Hello,

We sell desktop 3D printers and laser engravers under our own name. Our next, larger machines lose steps when they accelerate a heavy bed, so we need a stronger two-phase stepper motor. We plan on 100,000 a year.

The firmware expects 200 full steps a turn. Our driver feeds each phase 1.8 A from 24 V. With both phases on, the motor must hold 0.71 N m, and at 600 rpm it should still give 0.3 N m. The belt pulls 28 N across the shaft, 20 mm ahead of the mounting face, and couplings put 10 N along it, either way.

It bolts to our NEMA 17 plates: four M3 screws on a 31 mm square, reaching 4.5 mm into the motor, and a pilot of 22 mm (+0/-0.033), 2 mm high. The pocket behind the plate is 43 mm square and 70 mm deep, with one side open for the leads. Our pulleys take a 5 mm shaft (+0/-0.012) with a flat, 4.5 mm across and 15 mm long from the tip. The shaft must stand out at least 22 mm and at most 27 mm. The terminals are 250 mm away.

One motor rides on the gantry, so keep it under 600 g. The plates are aluminium. Air in the enclosure reaches 35 °C, and a motor may stand at full current for hours. There is fine dust but no water; we ask for IP40.

A small-motor factory will build it for us. It will invest in hard tooling, but nobody on its line can measure, select or shim parts for a single motor.

Regards,
Product manager, desktop machines

The designer's answer:

**Finding 0.71 N m in a 42 mm square**

The torque decides most of this motor. Two hundred steps from two phases means 50 magnetic periods a turn. A plain magnet rotor would need 100 poles round its rim, each about 0.8 mm wide at 26 mm diameter, which is too fine to magnetise well. A toothed iron rotor without magnets is easy to make but weak for its current. I take the hybrid: toothed iron cores, magnetised along the shaft. With 50 teeth, a full step is 360/50/4 = 1.8°.

The stator has eight poles, with six teeth each at the rotor's pitch of 7.2°. Poles 45° apart are 45/7.2 = 6.25 pitches apart, and that odd quarter makes the rotor step.

Now the length. With a 26 mm bore and 42 mm of toothed core, I estimate 0.91 N m at 1.8 A with perfect teeth, and 0.84 N m once the magnets are at 100 °C. I keep 15% for real teeth, which leaves 0.84/1.15 = 0.73 N m hot. With two 8.5 mm caps, a 48 mm body has room for only 26 mm of core: 0.91 × 26/42 = 0.56 N m, too little. A 60 mm body has room for 38 mm, which is just enough cold but leaves 0.84 × 38/42/1.15 = 0.66 N m hot, 7% short. Filling the 70 mm pocket would give about 1 N m cold, but each millimetre of stack weighs some 10 g, and that takes the motor to about 580 g. I settle on 65.5 mm: a 10 mm front cap, an 8.5 mm rear cap and a 47 mm stack.

One magnet between two 22 mm cores would be simplest. Its face, 23 mm outside and 7.3 mm inside, is 374 mm², and all the flux for 22 mm of teeth would have to cross it. I use two neodymium rings, 2 mm thick, and four cores of 10.5 mm, so each magnet face feeds just under half that length. Grade N35SH would do for cores of 9.5 mm. These are 10.5% longer, so I take N45SH, with a remanence of at least 1.32 T against 1.17 T, or 13% more. The cores run north, south, south, north, with opposite ones turned half a tooth pitch.

Both kinds of sheet are 0.5 mm electrical steel from one progressive die, the rotor's blank coming out of the stator's bore. Half-sheared pegs lock each sheet to the next, so no stack needs welding. There are 94 sheets in the stator and 84 in the rotor.

**Keeping 0.075 mm open**

The air gap is 0.075 mm a side. No punched edge holds that, so the bore and the rotor are both ground, the rotor on its own journals.

The caps must centre the bearings on the bore. A spigot inside the bore is the obvious way, but the rotor ends only 0.5 mm inside each end of the stack, so a spigot 2 mm long would cost 3 mm of rotor. Instead, four corner lugs on each cap reach 2 mm over the stack, whose corners are ground to 51 mm in the same holding as the bore. With JS7 on js6, the largest clearance is 0.0245 mm, so a cap sits at most 0.012 mm off centre.

The caps are die-cast A380. It is non-magnetic, fills thin walls and carries heat to the plate. Register, stack face and bearing seat are turned in one chucking.

The magnets pull the rotor toward whichever side is closer. I estimate 3,400 N for each millimetre off centre. With 54 mm between bearing centres, 48EI/L³ gives 1,800 N/mm for a 5 mm shaft and 6,900 N/mm for a 7 mm one. The formula puts the whole load at mid-span, so it is pessimistic, but I don't want to depend on the difference. The shaft is 7 mm bar of 303 stainless, turned down to 5 mm at both ends. A knurl, 7.1 mm over its crests, bites into the cores' 7.04 mm bore. At full torque it carries 0.71/0.00355 = 200 N.

Two 625 bearings carry the shaft. The belt's 28 N acts 26.5 mm ahead of the front bearing's centre, so that bearing takes 28 × 80.5/54 = 42 N and the rear one 14 N. With the rotor 0.025 mm off centre, the magnets add up to 0.025 × 3,400 = 85 N, about half on each bearing. The front one's 42 + 43 = 85 N is small beside a 625's static rating of about 380 N. The belt bends the shaft most at the front bearing: 740 N mm on a 5 mm section is 60 MPa. The step up to 7 mm, 4.5 mm further back, is worse: with the magnets it sees 870 N mm, or 71 MPa, which its 0.2 mm corner raises about 2.2 times, to 156 MPa. 303 stands some 240 MPa in reversed bending.

Nobody may shim, so a wave washer behind the rear bearing pushes the rotor against a shoulder in the front cap. It has 0.5 mm of room. Stack and cores come from the same strip and grow together; they differ by ten sheets, and at ±0.005 mm a sheet that moves the room by only 0.05 mm. I expect 19 ±6 N from the washer, so even a weak one outdoes the 10 N push.

**Screws from both ends**

Mounting screws and tie screws share the four tapped holes in the front cap. Countersunk M3 × 60 screws from the rear end 5.5 mm behind the mounting face. With a front cap of 8.5 mm, like the rear one, they would leave only 64 − 60 = 4 mm for mounting screws that reach 4.5 mm, so this cap is 10 mm thick. A pan head on an M3 × 55 would need a deep pocket, reaching in to 18.9 mm from the axis before it has any wall, and the coil insulator's rim already stands at 19.1 mm.

**Eight coils, four leads**

Each pole gets 30.5 turns of 0.4 mm enamelled copper. A phase is about 14.4 m of wire: 0.0172 × 14.4/0.126 = 1.97 Ω, or 2.05 Ω with the leads. At 1.8 A that takes 3.7 V of the 24 V and leaves the rest to drive the current quickly at speed.

Eight single coils would leave sixteen ends to solder. One wire for a whole phase leaves fewest, but then one nozzle winds four coils in turn. I wind coils in pairs, so two opposite nozzles work at once and eight ends remain.

Two moulded insulators of PA6-GF30 line the slots from either end. The front one guides the links between coils; the rear one carries an FR4 ring, heat staked on, where each wire end comes up at its own pole. Four leads leave the ring through a rubber grommet in the rear cap, which grips them. A polyester film keeps the joints off the metal.

**Putting it together**

The stack is ground and painted, then lined, wound and fitted with board, leads and grommet. Cores and magnets are bonded in a nest that sets their teeth, and the shaft is pressed through. The rotor is ground and washed before it is magnetised, so it doesn't collect chips. Moulded spacers and bearings follow.

The rear cap lies on its back with washer and film in place. The wound stator goes in, then the rotor, held in a guided collet because it pulls hard toward the bore. The front cap and four screws close it. In service the motor is replaced whole.

**Against the brief**

- Steps: met, 200 a turn.
- Holding torque: to be tested, cold and hot. With the magnets at 100 °C my estimate drops from 0.91 to 0.84 N m. If real teeth take all their 15%, 0.84/1.15 leaves 0.73 N m. That is only 3% over, so the hot test decides; if it fails, the stack must grow.
- 0.3 N m at 600 rpm: to be tested; I expect about 0.35, perhaps less, as the long stack takes more voltage at speed.
- Shaft loads: stress is met, 156 of 240 MPa at the step; the washer's preload is to be tested. Under 28 N I expect the rotor about 0.025 mm off centre at nominal fits; clearance with every fit at its limit is to be worked out before release, then tested. Caps and seats alone may take 0.012 + 0.013 = 0.025 of the 0.075 mm, before play, bending and the magnets' pull.
- Pocket: met, 42 mm square, 42.1 mm over the label, and 65.5 mm long, ±0.47 mm from the strip. The grommet stands 0.6 mm proud on the open side.
- Mounting: met. The pilot is 21.98 mm. Free thread is 65.5 − 60 = 5.5 mm, and 5.0 mm when all 94 sheets are 0.005 mm thin. The screws reach 4.5 mm, which leaves the caps 0.5 mm for errors of their own.
- Shaft: met, 24.5 mm out, with the flat as asked. That is the long end of the usual 24 ±0.5 mm, so the press stop needs care if other machines are to take this motor.
- Mass: met by estimate, about 535 g.
- Leads: met, about 300 mm.
- IP40: to be tested. The openings at both ends stop at the bearings' shields.
- Hours at full current in 35 °C air: to be tested. The windings give off 2 × 1.8² × 2.05 = 13 W cold, and I expect the copper to rise 76 to 87 K on an aluminium plate, so to 35 + 87 = 122 °C at most. Leads for 105 °C would stand that only in air below 105 − 87 = 18 °C, so these are a 150 °C type. A heat run must show that the grommet stands it and that the windings stay below their enamel's 130 °C; otherwise they need silicone and 155 °C enamel.
- No measuring, selecting or shimming: no shims, as the washer takes up ±0.2 mm. That no fit needs selecting isn't shown until the air gap's sum is done.
- 100,000 a year: hard tools make the sheets, caps and mouldings; the number of winders and grinders is to be worked out.

The tie screws are the other weak spot. They have 4.5 mm in the front cap, about 4 mm of it full thread, and less on a thick stack. So they get thread-locking compound and only 0.6 N m. That pulls about 1,000 N, or 40 MPa of shear on the least 3.2 mm of thread, where A380 stands about 190 MPa.

design.py (build123d, millimetres) builds the pieces and their assembly, and ends with product, the parts list, where each made piece names the folder of its shop programs. Its other words: bodies: what moves as one, the first standing still; joins: how the copies of a body hold; joints: a tree, each at 0 in the pose drawn; flexible: thin and springy; cables: drawn only; order: each copy with the way it comes from, and how far; show: about six seconds of the product at work; stands: false if it is held, hung or bolted down; mounted: what a wall, door or bench holds; set: formed after fitting; in_place: wound, tied or threaded where it sits; carries: the load of its use; yearly: how many are made in a year; spec: the ratings, loads, sizes and flows of such a product; drives: what moves each axis; tools: tool points with their payload.

FILE: design.py
"""Two-phase hybrid stepper motor, NEMA 17, 65.5 mm long, 0.71 N m at 1.8 A."""

from math import cos, radians, sin, tan

from build123d import *


# Ratings
holding_torque = 0.71  # N m, with both phases on
radial_load = 28
axial_load = 10
load_at = 20  # ahead of the flange

# Body
frame = 42
length = 65.5
cap = 8.5
front_cap = 10  # deeper, as mounting and tie screws share its threads
stack = length - front_cap - cap
cap_corner_d = 54
cap_corner_r = 3
stack_corner_d = 51
stack_corner_r = 3
lug = 2  # the caps' corners reach over the stack and centre on it
register_d = stack_corner_d  # JS7, a transition fit on corners ground to js6
lead_in = 0.3

# NEMA 17 flange and shaft
hole_pitch = 31
screw_d = 3
screw_pitch = 0.5
pilot_d = 21.98  # 22 +0/-0.033
pilot_h = 2
recess_d = 33
recess = 0.4
shelf_d = 24  # turned ring at the pilot's root
relief = 0.2  # by which that ring lies below the flange
opening_d = 7.2
shaft_d = 5  # +0/-0.012
shaft_out = 24.5  # the long end of NEMA 17's 24 +-0.5
flat_across = 4.5
flat_length = 15

# Die-cast caps
stock = 0.4  # on faces that are turned
draft_out = 1
draft_in = 3
cast_r = 0.8
nose_r = 0.2  # in turned corners
undercut_angle = 25  # at the foot of the lugs
trough_af = 39.2  # octagonal room for the coil ends
trough_r = 2
trough = 6.5
boss_d = 21
boss_below = 1  # its top, from the stack's face
seat_d = 16.01  # H7 seat for a 625 bearing
shoulder_d, shoulder_step = 13, 1.5  # clears the front bearing's inner ring
rear_hole_d = 8
edge_r = 0.5  # round the rear face and the lugs' tips
clearance_d = 3.4  # M3
countersink_d = 6.3  # ISO 15065, for the tie screws' heads
notch_w = 6.6

# Tie screws DIN 965 M3 x 60; they leave 5.5 of thread for the mounting screws, which need 4.5
screw_length = 60
head_d = 5.6
head_h = (countersink_d - screw_d) / 2
cross, cross_depth = (3, 0.7), 1.6
cross_angle = 26.5

# Stator sheets
sheet = 0.5  # strip ordered to +-0.005, so the stack is 47 +-0.47
stator_sheets = round(stack / sheet)
bore_d = 26
poles = 8
pole_angle = 360 / poles
pole_w = 4.2
yoke = 2
slot_back = frame / 2 - yoke
shoe_back = 14.35
slot_r = 0.5
pole_teeth = 6
pole_tooth_angle = 7.2
tooth_w = 0.6
pole_tooth_depth = 0.5
gap_root_w = 0.7
gap_over = 0.05  # a gap's punch ends within the grinding stock of the teeth opposite
mouth_w = 1.5
dimple_d = 1.2  # half-sheared interlock
peg_d = dimple_d + 0.02  # as swollen in the next sheet's pit
dimple_h = 0.25
stator_dimple = (18.2, 11.6)

# Rotor, cores N S S N
air_gap = 0.075  # between ground faces
rotor_d = bore_d - 2 * air_gap
rotor_teeth = 50
step_angle = 360 / rotor_teeth / 4
rotor_tooth_depth = 0.8
rotor_gap_over = air_gap - 0.01  # its gaps are punched out to the edge of the blank
core_sheets = 21
core = core_sheets * sheet
core_seat_d = 7  # the bar's size; it bears the magnets' side pull
seat_back = 0.5  # from each end of the cores to the seat's shoulder, so that the spacers bear on the cores
knurl_d = core_seat_d + 0.1  # over the crests of a straight knurl of 0.8 pitch
core_bore_d = core_seat_d + 0.04  # clear of the bar: only the crests bite
journal_d = shaft_d + 0.002  # +-0.002, a light press in a 625 bearing
centre_hole_d = 2
shaft_tail = 0.5  # past the rear bearing
rotor_dimples = 5
rotor_dimple_circle = 17
magnet_d = 23
magnet_bore_d = 7.3  # just over the knurl
magnet_t = 2
magnet_chamfer = 0.15
spacer_d, spacer_bore, spacer_t = 8, 5.2, 1.5
rotor_length = 4 * core + 2 * magnet_t
shaft_turn = 8 * step_angle

# Bearings 625-2Z with C3 clearance, and their wave washer
bearing_d = 16
bearing_w = 5
inner_ring_d = 8.5
outer_ring_bore = 12.5
shield_step = 0.3
ball_circle = 10.5
ball_d = 2.8
washer_d = 15.7
washer_bore = 12.2
washer_t = 0.2
washer_waves = 3
washer_room = 0.5  # +-0.2: the cores space the bearings, and grow with the stack, as both come from one strip
washer_free = 1.2  # 19 +-6 N in its room, against an axial load of 10; it springs back when pressed flat

# Depths behind the flange
rotor_at = front_cap + (stack - rotor_length) / 2
rotor_end_at = rotor_at + rotor_length
core_seat_at, core_seat_end_at = rotor_at + seat_back, rotor_end_at - seat_back
front_bearing_at = rotor_at - spacer_t - bearing_w
rear_bearing_at = rotor_end_at + spacer_t
front_journal_at = front_bearing_at - lead_in
shaft_end_at = rear_bearing_at + bearing_w + shaft_tail
washer_at = rear_bearing_at + bearing_w
front_seat = front_cap - front_bearing_at
rear_seat = washer_at + washer_room - (length - cap)

# Insulators
liner = 0.8
liner_play = 0.05
liner_draft = 0.45  # more would press the long sleeves' ends into the winding
sleeve = stack / 2 - 0.25
rim_af, rim_in_af = 38.2, 36.5
rim_h = 3.8
rim_r = 1
rim_notch_w = 9
guard_h = 5.5  # at the front the rim rises between the links and the cap
lip_bore_d, lip_funnel = 26.2, 6  # the lips lead the rotor into the bore
lip_back = 15.35
saddle_r = 0.5
post_step = 0.05  # round the foot of a pin
hook_d, hook_circle = 1, 34.5  # front pins, which hold the links
pin_d, pin_circle = 1.2, 38  # rear pins, for the board and the insulating ring
film_t = 0.25
film_play = 0.2
pin_h = trough - film_t - film_play
stud_proud = 1.5 * pin_d  # over the board, before staking
stake_d, stake_h, stake_r = 2.2, 0.55, 0.3

# Winding: 30.5 turns of enamelled copper on each pole
phase_amps, phase_ohms = 1.8, 2.05
wire_d = 0.4
wire_pitch = 0.44  # over the enamel, which isn't drawn
layers = 6
rows = 6
first_row = 15.55
coil_side = 3.15  # from the pole's middle to the first layer, just over the sleeve
wire_bend = 0.55
entry_at = first_row + (rows - 0.5) * wire_pitch  # a coil begins between its last row and the rim
pair_poles = (1, 5, 0, 4)  # where the two halves of phase A and of phase B begin; two opposite nozzles wind them at once
link_h = (5.2, 4.05)  # a link falls on its way, so that the two phases pass each other
link_lead = 0.6  # from a pole's middle to where a link rises or dives
wire_end_side = 4.9  # from the pole's middle to where a wire's end comes over the board's edge
wire_end_at = 14.7

# Board and insulating ring
board_t = 0.8
board_af = 34.4
board_bore_d = 22.6
board_ear_d = 3
board_r = 0.5
board_notch_w = 6.8
board_notch_at = 15.4
pin_hole_d = 1.4
wire_pad_at = 15.5
lead_hole_d = 0.7
lead_pitch = 1.8
lead_pads_at = 12.7
film_af = 36
film_bore_d = 23.6
film_tab_w, film_tab_at = 4.8, 19.2  # lies in the cap's notch, under the grommet's collar
film_r = 0.5

# Grommet, leads and label
grommet_w = 8
grommet_l = 6.9
grommet_h = 0.6
grommet_slope = 50
grommet_neck = 1.6
grommet_collar = 1.3  # inside the cap
grommet_squeeze = 0.4  # by each wall of the notch
lead_d = 1.3  # 26 AWG, cross-linked polyolefin, 150 C
lead_out = 15.5
lead_slot_w = 0.9  # an arched slot grips the four leads and takes their pull
lead_arch_r, lead_arch_at = 3.2, 2.1  # its centre, from the stack
lead_angle = 24  # from lead to lead, along the arch
label_size = (45.5, 12.5)
label_r = 1
label_t = 0.1

screw_places = [(sx * hole_pitch / 2, sy * hole_pitch / 2) for sx, sy in ((1, 1), (-1, 1), (-1, -1), (1, -1))]
stator_dimples = [(sx * x, sy * y) for x, y in (stator_dimple, stator_dimple[::-1]) for sx in (1, -1) for sy in (1, -1)]
pole_gap_places = [Rot(0, 0, p * pole_angle + (k - (pole_teeth - 2) / 2) * pole_tooth_angle) * Pos(bore_d / 2, 0) for p in range(poles) for k in range(pole_teeth - 1)]
rotor_gap_places = [Rot(0, 0, k * 360 / rotor_teeth) * Pos(rotor_d / 2, 0) * Rot(0, 0, 180) for k in range(rotor_teeth)]
pole_gap_w = radians(pole_tooth_angle) * bore_d / 2 - tooth_w
rotor_gap_w = radians(360 / rotor_teeth) * rotor_d / 2 - tooth_w
UP = (Align.CENTER, Align.CENTER, Align.MIN)
DOWN = (Align.CENTER, Align.CENTER, Align.MAX)


def turned(x, y, angle):
    a = radians(angle)
    return (x * cos(a) - y * sin(a), x * sin(a) + y * cos(a))


def lean(height, draft):
    return height * tan(radians(draft))


def square_outline(corner_d, corner_r):
    """The frame's square with its corners cut back to a circle."""
    with BuildSketch() as outline:
        Rectangle(frame, frame)
        Circle(corner_d / 2, mode=Mode.INTERSECT)
        fillet(outline.vertices(), corner_r)
    return outline.sketch


def octagon(across_flats, corner_r=0):
    with BuildSketch() as outline:
        RegularPolygon(across_flats / 2, poles, major_radius=False, rotation=pole_angle / 2)
        if corner_r:
            fillet(outline.vertices(), corner_r)
    return outline.sketch


def slot_outline(inset=0.0, corner_r=slot_r):
    """A winding slot without its mouth, centred on +X."""
    half = pole_angle / 2
    side, back, shoe = pole_w / 2 + inset, slot_back - inset, shoe_back + inset
    root = turned((shoe - side * sin(radians(half))) / cos(radians(half)), side, -half)
    heel = turned(back, side, -half)
    with BuildSketch() as outline:
        Polygon(root, heel, (back / cos(radians(half)), 0), (heel[0], -heel[1]), (root[0], -root[1]), align=None)
        fillet(outline.vertices(), corner_r)
    return outline.sketch


def ring_section(points, fillets=()):
    """A section (radius, z) to revolve about Z; fillets are (index of the point, radius)."""
    with BuildSketch() as section:
        with BuildLine():
            Polyline(*points, close=True)
        make_face()
        for k, r in fillets:
            fillet(section.vertices().sort_by_distance(points[k])[0], r)
    return Plane.XZ * section.sketch


def cap_envelope(depth):
    """A cap's outside, drafted both ways from the die's parting; z = 0 is the face on the stack."""
    outline = Pos(0, 0, stock) * square_outline(cap_corner_d, cap_corner_r)
    with BuildPart() as envelope:
        extrude(outline, depth + stock, dir=(0, 0, -1), taper=draft_out)
        extrude(outline, lug - stock, taper=draft_out)
        fillet(envelope.edges().group_by(Axis.Z)[-1], edge_r)
    return envelope.part


def cap_shell(depth, seat):
    """What both castings share: lugs, trough and a cored bearing boss."""
    lug_in, boss_top = register_d / 2 - stock, stock - boss_below
    boss_foot = boss_d / 2 + lean(trough + boss_top, draft_in)
    cored = seat_d / 2 - stock / 2
    with BuildPart() as room:
        extrude(Pos(0, 0, stock) * octagon(trough_af, trough_r), trough + stock, dir=(0, 0, -1), taper=draft_in)
        revolve(ring_section([(0, -trough), (boss_foot, -trough), (boss_d / 2, boss_top), (0, boss_top)]), Axis.Z, mode=Mode.SUBTRACT)
        fillet(room.edges().group_by(Axis.Z)[0], cast_r)
    with BuildPart() as shell:
        add(cap_envelope(depth))
        with Locations((0, 0, stock)):
            Cone(lug_in, lug_in + lean(lug, draft_in), lug, align=UP, mode=Mode.SUBTRACT)
        add(room.part, mode=Mode.SUBTRACT)
        floor = stock - seat
        revolve(ring_section([(0, floor), (cored - lean(boss_top - floor, draft_in), floor), (cored, boss_top), (0, boss_top)], [(1, cast_r)]), Axis.Z, mode=Mode.SUBTRACT)
    return shell.part


def stack_side_cuts(seat):
    """Register, stack face, boss face and bearing seat, all turned in one chucking."""
    register, bore = register_d / 2, seat_d / 2
    return ring_section([(0, -seat), (bore, -seat), (bore, -boss_below - lead_in), (bore + lead_in, -boss_below), (boss_d / 2 + 1, -boss_below), (boss_d / 2 + 1, 0),
                         (register + nose_r, 0), (register + nose_r, 2 * nose_r), (register, 2 * nose_r + nose_r / tan(radians(undercut_angle))),
                         (register, lug - lead_in), (register + lead_in, lug), (0, lug)], [(1, nose_r), (6, nose_r)])


def front_casting():
    face, floor, top = -front_cap - stock, -front_cap + recess, -front_cap - pilot_h
    pilot, step = pilot_d / 2 + stock / 2, -front_seat - shoulder_step
    with BuildPart() as casting:
        add(cap_shell(front_cap + stock, front_seat))
        revolve(ring_section([(0, face), (recess_d / 2 + lean(stock, draft_in), face), (recess_d / 2 - lean(recess, draft_in), floor), (0, floor)]), Axis.Z, mode=Mode.SUBTRACT)
        revolve(ring_section([(0, top), (pilot, top), (pilot + lean(pilot_h, draft_in), -front_cap), (shelf_d / 2, -front_cap), (shelf_d / 2 + recess, floor), (0, floor)]), Axis.Z)
        revolve(ring_section([(0, top), (opening_d / 2, top), (opening_d / 2 + lean(step - top, draft_in), step), (shoulder_d / 2 - lean(shoulder_step, draft_in), step),
                              (shoulder_d / 2 + lean(stock, draft_in), stock - front_seat), (0, stock - front_seat)], [(3, cast_r)]), Axis.Z, mode=Mode.SUBTRACT)
    return casting.part


def make_front_cap():
    pilot, top, groove = pilot_d / 2, -front_cap - pilot_h, -front_cap + relief
    with BuildPart() as part:
        add(front_casting())
        revolve(stack_side_cuts(front_seat), Axis.Z, mode=Mode.SUBTRACT)
        # flange face and pilot, with a shallow relief at the pilot's root
        revolve(ring_section([(pilot - lead_in, top), (frame, top), (frame, -front_cap), (recess_d / 2 - 1, -front_cap), (recess_d / 2 - 1, groove), (pilot, groove), (pilot, top + lead_in)],
                             [(5, nose_r)]), Axis.Z, mode=Mode.SUBTRACT)
        for side in (Plane.XY, Plane.XY.offset(-front_cap).reverse()):
            with Locations(side), Locations(*screw_places):
                CounterSinkHole(screw_d / 2, clearance_d / 2, front_cap, 90)
    return part.part


def lead_notch():
    """The rear cap's opening for the grommet, on +Y."""
    wide = notch_w / 2 + lean(trough + stock, draft_out)
    with BuildPart() as notch:
        with BuildSketch(Plane.XZ.offset(-frame / 2 - 1)) as section:
            Polygon((-notch_w / 2, -trough), (notch_w / 2, -trough), (wide, stock), (-wide, stock), align=None)
            fillet(section.vertices().group_by(Axis.Y)[0], cast_r)
        extrude(amount=frame / 2 + 1 - slot_back + 1)
    return notch.part


def rear_casting():
    floor = cap - rear_seat + stock
    with BuildPart() as casting:
        add(cap_shell(cap, rear_seat))
        fillet(casting.edges().group_by(Axis.Z)[0], edge_r)
        with Locations((0, 0, -cap)):
            Cone(rear_hole_d / 2, rear_hole_d / 2 + lean(floor, draft_in), floor, align=UP, mode=Mode.SUBTRACT)
        add(lead_notch(), mode=Mode.SUBTRACT)
    return casting.part


def make_rear_cap():
    with BuildPart() as part:
        add(rear_casting())
        revolve(stack_side_cuts(rear_seat), Axis.Z, mode=Mode.SUBTRACT)
        with Locations(Plane.XY.offset(-cap).reverse()), Locations(*screw_places):
            CounterSinkHole(clearance_d / 2, countersink_d / 2, cap, 90)
    return part.part


def tooth_gap(width, depth, over):
    """The gap between two teeth: open at x = 0, narrowing toward its root at x = depth."""
    flare = (width - gap_root_w) / 2 / depth
    with BuildSketch() as gap:
        Polygon((-over, -width / 2 - over * flare), (depth, -gap_root_w / 2), (depth, gap_root_w / 2), (-over, width / 2 + over * flare), align=None)
    return gap.sketch


def stator_outline():
    with BuildSketch() as outline:
        add(square_outline(stack_corner_d, stack_corner_r))
        Circle(bore_d / 2, mode=Mode.SUBTRACT)
        with PolarLocations(0, poles, pole_angle / 2):
            add(slot_outline(), mode=Mode.SUBTRACT)
        with PolarLocations(bore_d / 2, poles, pole_angle / 2):
            Rectangle(3, mouth_w, mode=Mode.SUBTRACT)
        with Locations(*pole_gap_places):
            add(tooth_gap(pole_gap_w, pole_tooth_depth, gap_over), mode=Mode.SUBTRACT)
        with Locations(*screw_places):
            Circle(clearance_d / 2, mode=Mode.SUBTRACT)
    return outline.sketch


def rotor_outline():
    with BuildSketch() as outline:
        Circle(rotor_d / 2)
        with Locations(*rotor_gap_places):
            add(tooth_gap(rotor_gap_w, rotor_tooth_depth, rotor_gap_over), mode=Mode.SUBTRACT)
        Circle(core_bore_d / 2, mode=Mode.SUBTRACT)
    return outline.sketch


def lamination(outline, dimples, last):
    """A sheet whose pegs lock into the next one; the last of a stack has holes in their place."""
    with BuildPart() as part:
        extrude(outline, sheet)
        with Locations(*dimples):
            Cylinder(dimple_d / 2, sheet if last else dimple_h, align=UP, mode=Mode.SUBTRACT)
        if not last:
            with Locations(*[(x, y, sheet) for x, y in dimples]):
                Cylinder(peg_d / 2, dimple_h, align=UP)
    return part.part


rotor_dimple_places = [turned(rotor_dimple_circle / 2, 0, k * 360 / rotor_dimples) for k in range(rotor_dimples)]


def make_stator_sheet():
    return lamination(stator_outline(), stator_dimples, last=False)


def make_stator_end_sheet():
    return lamination(stator_outline(), stator_dimples, last=True)


def make_rotor_sheet():
    return lamination(rotor_outline(), rotor_dimple_places, last=False)


def make_rotor_end_sheet():
    return lamination(rotor_outline(), rotor_dimple_places, last=True)


def make_shaft():
    """z is the depth behind the flange; the flat faces +Y."""
    r, journal, knurl = shaft_d / 2, journal_d / 2, knurl_d / 2
    output = [(0, -shaft_out), (r - lead_in, -shaft_out), (r, lead_in - shaft_out), (r, front_journal_at - lead_in)]
    roots = [(journal, core_seat_at), (journal, core_seat_end_at)]
    seat = [(knurl - lead_in, core_seat_at), (knurl, core_seat_at + lead_in), (knurl, core_seat_end_at - lead_in), (knurl - lead_in, core_seat_end_at)]
    tail = [(journal, shaft_end_at - lead_in), (journal - lead_in, shaft_end_at), (centre_hole_d / 2, shaft_end_at), (0, shaft_end_at - centre_hole_d / 2)]
    section = [*output, (journal, front_journal_at), roots[0], *seat, roots[1], *tail]
    with BuildPart() as part:
        revolve(ring_section(section, [(section.index(root), nose_r) for root in roots]), Axis.Z)
        with Locations((0, flat_across - r, -shaft_out)):
            Box(shaft_d, shaft_d, flat_length, align=(Align.CENTER, Align.MIN, Align.MIN), mode=Mode.SUBTRACT)
    return part.part


def make_spacer():
    """z = 0 is the face that goes onto the shaft first."""
    with BuildPart() as part:
        Cone(spacer_d / 2, spacer_d / 2 - lean(spacer_t, draft_out), spacer_t, align=UP)
        Cone(spacer_bore / 2 + lean(spacer_t, liner_draft), spacer_bore / 2, spacer_t, align=UP, mode=Mode.SUBTRACT)
        chamfer(part.edges().group_by(Axis.Z)[0].sort_by(SortBy.RADIUS)[0], lead_in)
    return part.part


def make_magnet():
    with BuildPart() as part:
        Cylinder(magnet_d / 2, magnet_t, align=UP)
        Hole(magnet_bore_d / 2)
        chamfer(part.edges().filter_by(GeomType.CIRCLE), magnet_chamfer)
    return part.part


def make_bearing_inner_ring():
    with BuildPart() as part:
        Cylinder(inner_ring_d / 2, bearing_w, align=UP)
        Hole(shaft_d / 2)
        chamfer(part.edges().filter_by(GeomType.CIRCLE).group_by(SortBy.RADIUS)[0], lead_in)
        with Locations((0, 0, bearing_w / 2)):
            Torus(ball_circle / 2, ball_d / 2 + 0.02, mode=Mode.SUBTRACT)
    return part.part


def make_bearing_outer_ring():
    with BuildPart() as part:
        Cylinder(bearing_d / 2, bearing_w, align=UP)
        chamfer(part.edges().filter_by(GeomType.CIRCLE), lead_in)
        Hole(inner_ring_d / 2 + 0.05)
        with Locations((0, 0, 0), (0, 0, bearing_w - shield_step)):
            Cylinder(outer_ring_bore / 2, shield_step, align=UP, mode=Mode.SUBTRACT)
        with Locations((0, 0, bearing_w / 2)):
            Torus(ball_circle / 2, ball_d / 2)  # the balls' path
    return part.part


def make_wave_washer():
    """Presses the rear outer ring, and through it the rotor, toward the front cap's shoulder. It is drawn at its free height."""
    rise, count = washer_free - washer_t, 8
    with BuildPart() as wave:
        for k in range(count + 1):
            angle = k * 360 / washer_waves / count
            with BuildSketch(Plane.XZ.rotated((0, 0, angle))):
                with Locations(((washer_d + washer_bore) / 4, washer_t / 2 + rise * (1 - cos(radians(washer_waves * angle))) / 2)):
                    Rectangle((washer_d - washer_bore) / 2, washer_t)
        loft()
    with BuildPart() as part:
        with PolarLocations(0, washer_waves):
            add(wave.part)
    return part.part


def slot_plug():
    """The outside of one slot's sleeve, which narrows toward the middle of the stack."""
    with BuildPart() as plug:
        extrude(slot_outline(liner_play, slot_r + 0.2), sleeve, dir=(0, 0, -1), taper=liner_draft)
    return plug.part


def insulator_body(post_circle, post_w):
    """What both insulators share: a sleeve and a post for each slot, a saddle and a lip for each pole, and the rim. z = 0 lies on the end of the stack."""
    depth = rim_h + sleeve
    between_poles = PolarLocations(0, poles, pole_angle / 2).locations
    with BuildPart() as post:
        with BuildSketch(Plane.XY.offset(-sleeve)):
            SlotCenterPoint((frame / 2, 0), (post_circle / 2, 0), post_w + 2 * lean(depth, liner_draft))
        extrude(amount=depth, taper=liner_draft)
    with BuildPart() as room:
        with BuildSketch(Plane.XY.offset(rim_h)):
            add(slot_outline(liner_play + liner - lean(rim_h, liner_draft), 0.3))
        extrude(amount=-depth, taper=liner_draft)
        with BuildSketch(Plane.XY.offset(rim_h)):
            with Locations((shoe_back, 0)):
                Rectangle(3, mouth_w + 2 * lean(depth, liner_draft))
        extrude(amount=-depth, taper=liner_draft)
        add(post.part, mode=Mode.SUBTRACT)
    with BuildPart() as winding_seat:
        extrude(Pos(0, 0, rim_h) * octagon(rim_in_af, 0.5), liner - rim_h, taper=liner_draft)
        extrude(Pos(0, 0, liner) * octagon(2 * lip_back), rim_h, taper=liner_draft, mode=Mode.SUBTRACT)
        with Locations(*between_poles):
            add(post.part, mode=Mode.SUBTRACT)
    with BuildPart() as saddle_edges:
        side = pole_w / 2 + liner_play + liner
        with BuildSketch(Plane.YZ.offset(first_row - wire_d / 4)):
            with Locations((0, liner - saddle_r)):
                Rectangle(2 * (side + saddle_r), 2 * saddle_r, align=(Align.CENTER, Align.MIN))
                RectangleRounded(2 * (side + 0.03), 2 * (saddle_r + 0.03), saddle_r, mode=Mode.SUBTRACT)
        extrude(amount=(rows - 1) * wire_pitch + wire_d / 2)
    with BuildPart() as part:
        extrude(octagon(rim_af, rim_r), rim_h, taper=liner_draft)
        Cone(lip_bore_d / 2, lip_bore_d / 2 + lean(rim_h, lip_funnel), rim_h, align=UP, mode=Mode.SUBTRACT)
        add(winding_seat.part, mode=Mode.SUBTRACT)
        with Locations(*between_poles):
            add(slot_plug())
            add(room.part, mode=Mode.SUBTRACT)
        with PolarLocations(0, poles):
            add(saddle_edges.part, mode=Mode.SUBTRACT)
    return part.part


def pin(across, height):
    with BuildPart() as part:
        with Locations((0, 0, rim_h)):
            Cone(across / 2, across / 2 - lean(height - rim_h, draft_out), height - rim_h, align=UP)
    return part.part


def make_front_insulator():
    """The links from coil to coil lie behind its pins, inside its raised rim."""
    with BuildPart() as guard:
        extrude(octagon(rim_af, rim_r), guard_h, taper=liner_draft)
        extrude(Pos(0, 0, guard_h) * octagon(rim_in_af + 2 * lean(guard_h - rim_h, liner_draft), 0.5), -guard_h, taper=liner_draft, mode=Mode.SUBTRACT)
        split(bisect_by=Plane.XY.offset(rim_h))
    with BuildPart() as part:
        add(insulator_body(hook_circle, hook_d + 2 * post_step))
        add(guard.part)
        with PolarLocations(hook_circle / 2, poles, pole_angle / 2):
            add(pin(hook_d, pin_h))
    return part.part


rear_pins = [turned(pin_circle / 2, 0, (k + 0.5) * pole_angle) for k in range(poles)]
studs, film_pins = [rear_pins[k] for k in (1, 2, 5, 6)], [rear_pins[k] for k in (0, 3, 4, 7)]
board_top = rim_h + board_t
lead_pads = [((k - 1.5) * lead_pitch, lead_pads_at) for k in range(4)]


def rear_moulding(stud_h=board_top + stud_proud):
    """The rear insulator before staking; the rim's notch for the leads is on +Y."""
    with BuildPart() as part:
        add(insulator_body(pin_circle, pin_d + 2 * post_step))
        with BuildSketch(Plane.XY.offset(rim_h)):
            with Locations((0, rim_af / 2)):
                Rectangle(rim_notch_w, 3)
        extrude(amount=liner - rim_h, taper=draft_in, mode=Mode.SUBTRACT)
        with Locations(*film_pins):
            add(pin(pin_d, pin_h))
        with Locations(*studs):
            add(pin(pin_d, stud_h))
    return part.part


def make_rear_insulator():
    """Its four studs are heat staked over the board."""
    with BuildPart() as head:
        Cylinder(stake_d / 2, stake_h, align=UP)
        fillet(head.edges().sort_by(Axis.Z)[-1], stake_r)
    with BuildPart() as part:
        add(rear_moulding(board_top))
        with Locations(*[(x, y, board_top) for x, y in studs]):
            add(head.part)
    return part.part


# The wire is a chain of straight legs, each (a point on it, its heading, the radius of the quarter bend at its end).
# They are given for a pole along +X, with z from the middle of the stack toward the rear.
X, Y, Z = Vector(1, 0, 0), Vector(0, 1, 0), Vector(0, 0, 1)


def along_pole(row, layer, side):
    return (Vector(first_row + row * wire_pitch, side * (coil_side + (layer + 0.5) * wire_pitch), 0), Z * side, wire_bend + layer * wire_pitch)


def across_pole(row, layer, end, bend=None):
    return (Vector(first_row + row * wire_pitch, 0, end * (stack / 2 + liner + (layer + 0.5) * wire_pitch)), Y * -end, bend or wire_bend + layer * wire_pitch)


def coil_legs():
    """A coil that begins at -Z beside the rim and grows from the pole outward. It moves on by a row across that end, and climbs a layer across the other."""
    row, legs = rows, []
    for layer in range(layers):
        way, last_row = (1, rows - 1) if layer % 2 else (-1, 0)
        while row != last_row:
            row += way
            legs += [across_pole(row - way / 2, layer, -1), along_pole(row, layer, 1), across_pole(row, layer, 1), along_pole(row, layer + (row == last_row), -1)]
    return legs


def mirrored(legs, y, z):
    """Each -1 mirrors the coil once, and so reverses the sense in which it is wound."""
    return [(*(Vector(v.X, y * v.Y, z * v.Z) for v in (at, way)), bend) for at, way, bend in legs]


def pair_legs():
    """Half a phase, from pad to pad: the coil on +X, then the one on -Y, wound the other way round.
    The link leads from the first coil's outer layer, behind two front pins, to the second coil's innermost layer."""
    coil = coil_legs()[:-2]  # leaves by the other end of the stack
    last_row, link_row = rows - 1, rows - 1.5
    on_board, outer_layer = stack / 2 + board_top + wire_d / 2, across_pole(last_row, layers - 1, 1)[0].Z
    high, low = (-stack / 2 - h for h in link_h)
    from_pad = [(Vector(wire_end_at, wire_end_side, on_board), X, wire_bend), (Vector(entry_at, wire_end_side, 0), -Z, wire_bend),
                (Vector(entry_at, 0, outer_layer), -Y, wire_bend), (Vector(entry_at, 0, 0), -Z, wire_bend)]
    to_pad = [(Vector(first_row + last_row * wire_pitch, wire_end_side, 0), Z, wire_bend), (Vector(wire_end_at, wire_end_side, on_board), -X, 0)]
    # A link is one quarter bend
    to_link = [(Vector(first_row + link_row * wire_pitch, link_lead, 0), -Z, wire_bend), (Vector(entry_at, 0, high), -Y, entry_at)]
    from_link = [(Vector(entry_at, 0, low), -Y, wire_bend), (Vector(entry_at, -link_lead, 0), Z, wire_bend)]
    coils = [from_pad + mirrored([*coil, across_pole(link_row, layers, 1, wire_bend)], -1, -1) + to_link,
             from_link + mirrored([*coil, across_pole(last_row, layers - 1, 1, wire_bend)], -1, 1) + to_pad]
    return [(*(v.rotate(Axis.Z, -2 * k * pole_angle) for v in (at, way)), bend) for k, legs in enumerate(coils) for at, way, bend in legs]


def pair_runs():
    """The wire's straight runs (start, end), between its bends."""
    legs = pair_legs()
    ends = [legs[0][0]]
    for (a, coming, bend), (b, going, _) in zip(legs, legs[1:]):
        ends += [a + coming * ((b - a).dot(coming) - bend), b + going * ((a - b).dot(going) + bend)]
    ends.append(legs[-1][0])
    return list(zip(ends[0::2], ends[1::2]))


def make_coil_pair():
    """Two coils, their link and both ends: one unbroken wire."""
    runs = pair_runs()
    edges = [Edge.make_line(*runs[0])]
    for (before, start), (end, after) in zip(runs, runs[1:]):
        coming, going = (start - before).normalized(), (after - end).normalized()
        bend = (end - start).dot(coming)
        rise = end - start - (coming + going) * bend
        if rise.length < 0.01:
            edges.append(Edge.make_tangent_arc(start, coming, end))
        else:
            parts = min(5, int(bend / rise.length) + 1)
            helix = [start + (coming * sin(radians(a)) + going * (1 - cos(radians(a)))) * bend + rise * a / 90 for a in range(0, 91, 90 // parts)]
            edges.append(Edge.make_spline(helix, tangents=[coming, going], scale=False))
        edges.append(Edge.make_line(end, after))
    with BuildPart() as part:
        with BuildSketch(Plane(runs[0][0], z_dir=X)):
            Circle(wire_d / 2)
        sweep(path=Wire(edges))
    return part.part


def board_outline():
    """A ring with an ear for each pin; the wires come over its edge beside the ears."""
    with BuildSketch() as outline:
        add(octagon(board_af))
        with Locations(*rear_pins):
            Circle(board_ear_d / 2)
        with Locations((0, board_notch_at)):
            Rectangle(board_notch_w, frame, align=(Align.CENTER, Align.MIN), mode=Mode.SUBTRACT)
        fillet(outline.vertices(), board_r)
        Circle(board_bore_d / 2, mode=Mode.SUBTRACT)
    return outline.sketch


def make_board():
    with BuildPart() as part:
        extrude(board_outline(), board_t)
        for places, d in ((rear_pins, pin_hole_d), (lead_pads, lead_hole_d)):
            with Locations(*places):
                Hole(d / 2)
    return part.part


def make_insulating_ring():
    with BuildPart() as part:
        with BuildSketch() as outline:
            add(octagon(film_af))
            Rectangle(film_tab_w, film_tab_at, align=(Align.CENTER, Align.MIN))
            fillet(outline.vertices(), film_r)
            Circle(film_bore_d / 2, mode=Mode.SUBTRACT)
        extrude(amount=film_t)
    return part.part


def make_grommet():
    """z = 0 lies on the cap's side, y = 0 against the stack."""
    with BuildPart() as part:
        with BuildSketch() as flange:
            Rectangle(grommet_w, grommet_l, align=(Align.CENTER, Align.MIN))
        extrude(amount=grommet_h, taper=grommet_slope)
        with BuildSketch() as neck:
            Rectangle(notch_w + 2 * grommet_squeeze, trough + grommet_squeeze, align=(Align.CENTER, Align.MIN))
            fillet(neck.vertices().group_by(Axis.Y)[-1], cast_r)
        extrude(amount=-grommet_neck)
        with BuildSketch(Plane.XY.offset(-grommet_neck)):
            with Locations((0, (liner + trough) / 2)):
                RectangleRounded(grommet_w, trough - liner, 2 * cast_r)
        extrude(amount=-grommet_collar)
        with BuildSketch():
            with BuildLine(mode=Mode.PRIVATE) as arch:
                CenterArc((0, lead_arch_at), lead_arch_r, 90 - 1.5 * lead_angle, 3 * lead_angle)
            SlotArc(arch.edge(), lead_slot_w)
        extrude(amount=cap, both=True, mode=Mode.SUBTRACT)
    return part.part


def make_label():
    with BuildPart() as part:
        with BuildSketch():
            RectangleRounded(*label_size, label_r)
        extrude(amount=label_t)
    return part.part


def make_tie_screw():
    """z = 0 is the top of the countersunk head."""
    r, rim = screw_d / 2, (countersink_d - head_d) / 2
    with BuildPart() as recess:
        with BuildSketch():
            Rectangle(*cross)
            Rectangle(*cross, rotation=90)
        extrude(amount=-cross_depth)
        Cone(cross[0] / 2 - lean(cross_depth, cross_angle), cross[0] / 2, cross_depth, align=DOWN, mode=Mode.INTERSECT)
    with BuildPart() as part:
        revolve(ring_section([(0, -screw_length), (r - lead_in, -screw_length), (r, lead_in - screw_length), (r, -head_h), (head_d / 2, -rim), (head_d / 2, 0), (0, 0)]), Axis.Z)
        add(recess.part, mode=Mode.SUBTRACT)
    return part.part


# The motor seen from behind: z is the depth behind the flange, +Y is up
MOTOR = Plane(origin=(0, 0, frame / 2), x_dir=(-1, 0, 0), z_dir=(0, 1, 0)).location
ROTOR = MOTOR * Rot(0, 0, shaft_turn)
FRONT_END = MOTOR * Pos(0, 0, front_cap) * Rot(0, 180, 0)  # z leads away from the stack
REAR_END = MOTOR * Pos(0, 0, front_cap + stack)
FLIP = Rot(0, 180, 0)

unit_at = [rotor_at, rotor_at + 2 * core + magnet_t]
cores = [(unit_at[0], 0), (unit_at[0] + core + magnet_t, 2 * step_angle), (unit_at[1], 2 * step_angle), (unit_at[1] + core + magnet_t, 0)]
core_places = [ROTOR * Pos(0, 0, at) * Rot(0, 0, offset) for at, offset in cores]
magnet_places = [ROTOR * Pos(0, 0, rotor_at + core), ROTOR * Pos(0, 0, rotor_end_at - core) * FLIP]  # north faces the outer cores
bearing_places = [MOTOR * Pos(0, 0, at) for at in (front_bearing_at, rear_bearing_at)]


def way_point(end, x, y, z, dx, dy, dz):
    """A cable's point and direction, given at one end of the stack."""
    at = (end * Pos(x, y, z)).position
    return ["stator", [round(v, 3) for v in at], [round(v, 4) for v in ((end * Pos(x + dx, y + dy, z + dz)).position - at).normalized()]]


def lead(k, colour):
    """From its pad over the board, through the grommet's arch, and straight up."""
    pad, on_board = lead_pads[k], board_top + lead_d / 2
    x, above = turned(0, lead_arch_r, (1.5 - k) * lead_angle)
    collar_at = frame / 2 - grommet_neck - grommet_collar
    slant = (x - pad[0]) / (collar_at - pad[1])
    return {"d": lead_d, "finish": f"{colour} plastic", "through": [
        *[way_point(REAR_END, pad[0] + slant * (y - pad[1]), y, on_board, slant, 1, 0) for y in (pad[1], board_notch_at - lead_d / 2)],
        *[way_point(REAR_END, x, y, lead_arch_at + above, 0, 1, 0) for y in (collar_at + lead_in, frame / 2 + lead_out)]]}


def copies(name, count):
    return [f"{name}-{k + 1}" for k in range(count)]


if __name__ == "__main__":
    stator_sheet, rotor_sheet, rotor_end_sheet = make_stator_sheet(), make_rotor_sheet(), make_rotor_end_sheet()
    coil_pair, magnet, spacer, tie_screw = make_coil_pair(), make_magnet(), make_spacer(), make_tie_screw()
    inner_ring, outer_ring = make_bearing_inner_ring(), make_bearing_outer_ring()
    assembly = Compound(children=[
        FRONT_END * FLIP * make_front_cap(),  # Front cap-1
        REAR_END * FLIP * make_rear_cap(),  # Rear cap-1
        *[MOTOR * Pos(0, 0, front_cap + k * sheet) * stator_sheet for k in range(stator_sheets - 1)],  # Stator sheet
        REAR_END * Pos(0, 0, -sheet) * make_stator_end_sheet(),  # Stator end sheet-1
        FRONT_END * make_front_insulator(),  # Front insulator-1
        REAR_END * make_rear_insulator(),  # Rear insulator-1
        *[MOTOR * Pos(0, 0, front_cap + stack / 2) * Rot(0, 0, k * pole_angle) * coil_pair for k in pair_poles],  # Coil pair
        REAR_END * Pos(0, 0, rim_h) * make_board(),  # Board-1
        REAR_END * Pos(0, 0, trough - film_t) * make_insulating_ring(),  # Insulating ring-1
        REAR_END * Plane(origin=(0, frame / 2, 0), x_dir=(-1, 0, 0), z_dir=(0, 1, 0)).location * make_grommet(),  # Grommet-1
        *[MOTOR * Pos(x, y, length) * tie_screw for x, y in screw_places],  # Tie screw
        Plane.YZ.location * Pos(front_cap + stack / 2, frame / 2, frame / 2) * make_label(),  # Label-1
        ROTOR * make_shaft(),  # Shaft-1
        *[place * Pos(0, 0, k * sheet) * rotor_sheet for place in core_places for k in range(core_sheets - 1)],  # Rotor sheet
        *[place * Pos(0, 0, core - sheet) * rotor_end_sheet for place in core_places],  # Rotor end sheet
        *[place * magnet for place in magnet_places],  # Magnet
        *[ROTOR * place * spacer for place in (Pos(0, 0, rotor_at) * FLIP, Pos(0, 0, rotor_end_at))],  # Spacer
        *[place * inner_ring for place in bearing_places],  # Bearing inner ring
        *[place * outer_ring for place in bearing_places],  # Bearing outer ring
        MOTOR * Pos(0, 0, washer_at + (washer_room - washer_free) / 2) * make_wave_washer(),  # Wave washer-1
    ])

stator_stack = [*copies("Stator sheet", stator_sheets - 1), "Stator end sheet-1"]
core_stacks = [[*copies("Rotor sheet", 4 * (core_sheets - 1))[k * (core_sheets - 1):(k + 1) * (core_sheets - 1)], f"Rotor end sheet-{k + 1}"] for k in range(4)]
rotor_stack = [name for names in core_stacks for name in names]
AHEAD, BEHIND = [0, -1, 0], [0, 1, 0]


def stacked(group, names):
    """Sheets are pressed onto each other in the die, the end sheet first."""
    return {"group": group, "steps": [{"put": [names[-1]]}, *[{"put": [name], "from": AHEAD, "travel": 2} for name in names[-2::-1]]]}


product = {
    "name": "NEMA 17 hybrid stepper motor, 42 x 42 x 65.5 mm",
    "yearly": 100000,
    "pieces": {
        "Front cap": {"folder": "front_cap", "material": "aluminium A380", "finish": "aluminium",
                      "threads": [{"male": False, "d": screw_d, "pitch": screw_pitch, "from": [x, y, -front_cap], "to": [x, y, 0]} for x, y in screw_places]},
        "Rear cap": {"folder": "rear_cap", "material": "aluminium A380", "finish": "aluminium"},
        # The stack is ground and painted as a whole, with its bore and the seats for the lugs masked and oiled
        "Stator sheet": {"folder": "stator_sheet", "material": "electrical steel M400-50A", "finish": "#2b2a2e paint"},
        "Stator end sheet": {"folder": "stator_end_sheet", "material": "electrical steel M400-50A", "finish": "#2b2a2e paint"},
        "Front insulator": {"folder": "front_insulator", "material": "PA6-GF30", "finish": "white plastic"},
        "Rear insulator": {"folder": "rear_insulator", "material": "PA6-GF30", "finish": "white plastic", "set": True},
        # Soft enamelled wire, class B, wound by a nozzle rather than bent
        "Coil pair": {"folder": "coil_pair", "material": "copper", "finish": "copper", "flexible": True},
        "Board": {"folder": "board", "material": "FR4", "finish": "green plastic"},
        "Insulating ring": {"folder": "insulating_ring", "material": "PET", "finish": "#e8e8e0 plastic"},
        "Grommet": {"folder": "grommet", "material": "rubber NBR", "finish": "black rubber"},
        "Tie screw": {"bought": f"countersunk screw with cross recess, DIN 965 M{screw_d} x {screw_length}, class 4.8, length +0/-0.3", "material": "cold-heading steel C10C", "finish": "zinc steel", "grams": 2.8,
                      "threads": [{"male": True, "d": screw_d, "pitch": screw_pitch, "from": [0, 0, -head_h], "to": [0, 0, -screw_length]}]},
        "Label": {"folder": "label", "material": "PET", "finish": "#dfe2ea plastic"},
        "Shaft": {"folder": "shaft", "material": "stainless steel 303", "finish": "stainless steel"},  # cold drawn, non-magnetic
        # The cores are ground and oiled on the shaft, true to its journals
        "Rotor sheet": {"folder": "rotor_sheet", "material": "electrical steel M400-50A", "finish": "steel"},
        "Rotor end sheet": {"folder": "rotor_end_sheet", "material": "electrical steel M400-50A", "finish": "steel"},
        "Magnet": {"bought": f"ring magnet NdFeB N45SH {magnet_d} x {magnet_bore_d} x {magnet_t}, axially oriented, unmagnetised", "finish": "nickel", "grams": 5.6},
        "Spacer": {"folder": "spacer", "material": "PA6-GF30", "finish": "#8fd8b8 plastic"},
        "Bearing inner ring": {"bought": "BEARING 625"},  # ordered as 625-2Z/C3
        "Bearing outer ring": {"bought": "BEARING 625"},
        "Wave washer": {"bought": f"wave spring washer {washer_d} x {washer_bore} x {washer_t}, {washer_free} high when free, for a 625 bearing", "material": "spring steel", "finish": "blackened steel", "grams": 0.12, "flexible": True},
    },
    "bodies": {"stator": ["Front cap-1", "Rear cap-1", *stator_stack],
               "rotor": ["Shaft-1", *rotor_stack, *copies("Magnet", 2), *copies("Spacer", 2), *copies("Bearing inner ring", 2)]},
    "joins": [
        # Interlocks: the pegs leave the punch size on size, and swell in the next sheet's pits as the die stacks them
        *[[a, b, "press"] for names in (stator_stack, *core_stacks) for a, b in zip(names, names[1:])],
        *[[name, "Shaft-1", "press"] for name in (*rotor_stack[1:-1], *copies("Bearing inner ring", 2))],  # the two outermost sheets lie past the seat, on their interlocks
        *[[f"Magnet-{k + 1}", name, "glue"] for k in range(2) for name in (core_stacks[2 * k][-1], core_stacks[2 * k + 1][0])],
        [core_stacks[1][-1], core_stacks[2][0], "glue"],
        ["Rear insulator-1", "Board-1", "stake"],
        *[[name, "Board-1", "solder"] for name in copies("Coil pair", 4)],  # at both ends
        *[[name, "Front cap-1", "glue"] for name in copies("Tie screw", 4)],  # thread-locking compound; tightened to 0.6 N m
        *[["Label-1", name, "glue"] for name in stator_stack[2:-2]],  # self-adhesive
    ],
    "joints": [{"name": "shaft", "type": "hinge", "on": "stator", "moves": "rotor", "at": [0, 0, frame / 2], "axis": AHEAD}],
    "drives": [{"joint": "shaft", "by": [stator_stack[stator_sheets // 8], rotor_stack[core_sheets // 2]], "rated": holding_torque, "peak": holding_torque, "speed": 3600, "brake": False}],
    "tools": [{"on": "Shaft-1", "at": [0, -load_at, frame / 2], "payload_kg": round(radial_load / 9.81, 2)}],
    # Supply: an outside driver on 24 V DC, with one current-regulated bridge a phase, 1.8 A; it also does the stopping.
    # Phase A, 2.05 ohm: black lead, board, Coil pair-1, board, Coil pair-2, board, green lead; on the four diagonal poles, N S N S.
    # Phase B, 2.05 ohm: blue lead, board, Coil pair-3, board, Coil pair-4, board, red lead; on the four straight poles, N S N S.
    # There is no brake, encoder or sensor.
    # The windings' 13 W (cold) leave through the stack and the flange, which is bolted to metal; the copper then rises by 76 to 87 K.
    # The leads run on for about 300 mm to the driver
    "cables": [lead(k, colour) for k, colour in enumerate(("#00a080", "red", "black", "#0a50b0"))],
    "order": [
        stacked("stack", stator_stack),
        {"group": "wound stator", "steps": [
            {"put": ["@stack"]},  # by now ground in its bore and on its corners, in one holding, and painted
            {"put": ["Front insulator-1"], "from": AHEAD, "travel": 25},
            {"put": ["Rear insulator-1"], "from": BEHIND, "travel": 25},
            *[{"put": [name], "in_place": "wound"} for name in copies("Coil pair", 4)],
            {"put": ["Board-1"], "from": BEHIND, "travel": 10},  # and staked; then the eight wire ends are laid over its edge, soldered and trimmed
            {"put": ["Grommet-1"], "from": [0, 0, 1], "travel": 20},  # pushed down the leads
        ]},
        *[stacked(f"core {k + 1}", names) for k, names in enumerate(core_stacks)],
        {"group": "core pack", "steps": [  # bonded face to face on a mandrel, in a nest that clocks each core by its teeth
            {"put": ["@core 1"]},
            *[{"put": [name], "from": BEHIND, "travel": 10} for name in ("Magnet-1", "@core 2", "@core 3", "Magnet-2", "@core 4")],
        ]},
        {"group": "rotor", "steps": [
            {"put": ["@core pack"]},
            {"put": ["Shaft-1"], "from": AHEAD, "travel": 55},  # in one stroke, to the press's stop
            # The rotor is now ground on its journals, washed and oiled, and only then magnetised N S S N by two opposed coils
            {"put": ["Spacer-1"], "from": AHEAD, "travel": 40},
            {"put": ["Spacer-2"], "from": BEHIND, "travel": 10},
            {"put": ["Bearing inner ring-1", "Bearing outer ring-1"], "from": AHEAD, "travel": 40},
            {"put": ["Bearing inner ring-2", "Bearing outer ring-2"], "from": BEHIND, "travel": 10},
        ]},
        {"put": ["Rear cap-1"]},  # lying on its back, so that the washer stays in its seat and the ring in the trough
        {"put": ["Wave washer-1"], "from": AHEAD, "travel": 12},
        {"put": ["Insulating ring-1"], "from": AHEAD, "travel": 12},
        {"put": ["@wound stator"], "from": AHEAD, "travel": 15},
        {"put": ["@rotor"], "from": AHEAD, "travel": 60},  # held by its output end in a guided collet
        {"put": ["Front cap-1"], "from": AHEAD, "travel": 40},
        {"put": copies("Tie screw", 4), "from": BEHIND, "travel": 65},
        {"put": ["Label-1"], "from": [1, 0, 0], "travel": 10},
    ],
    "show": [
        *[{"move": {"shaft": k * 25 * step_angle}, "seconds": 0.5} for k in range(1, 5)],
        {"move": {"shaft": 900}, "seconds": 2.5, "steady": True},
        {"move": {"shaft": 0}, "seconds": 2},
    ],
    "stands": False,
    "mounted": ["Front cap-1"],  # bolted on by its flange
    "carries": [{"on": ["Shaft-1"], "newtons": radial_load}],
    "spec": {
        "size": [frame, length + shaft_out, frame],
        "grams": 535,
        "mates": [["Front cap-1", "NEMA 17"]],
        "volts": 24, "watts": round(2 * phase_amps ** 2 * phase_ohms), "ip": 40,
        "loads": [{"on": "Shaft-1", "newtons": radial_load, "way": [0, 0, -1], "at": [0, -load_at, frame / 2]},
                  {"on": "Shaft-1", "newtons": axial_load, "way": BEHIND, "at": [0, -shaft_out, frame / 2]},
                  {"joint": "shaft", "newton_metres": holding_torque}],
    },
}
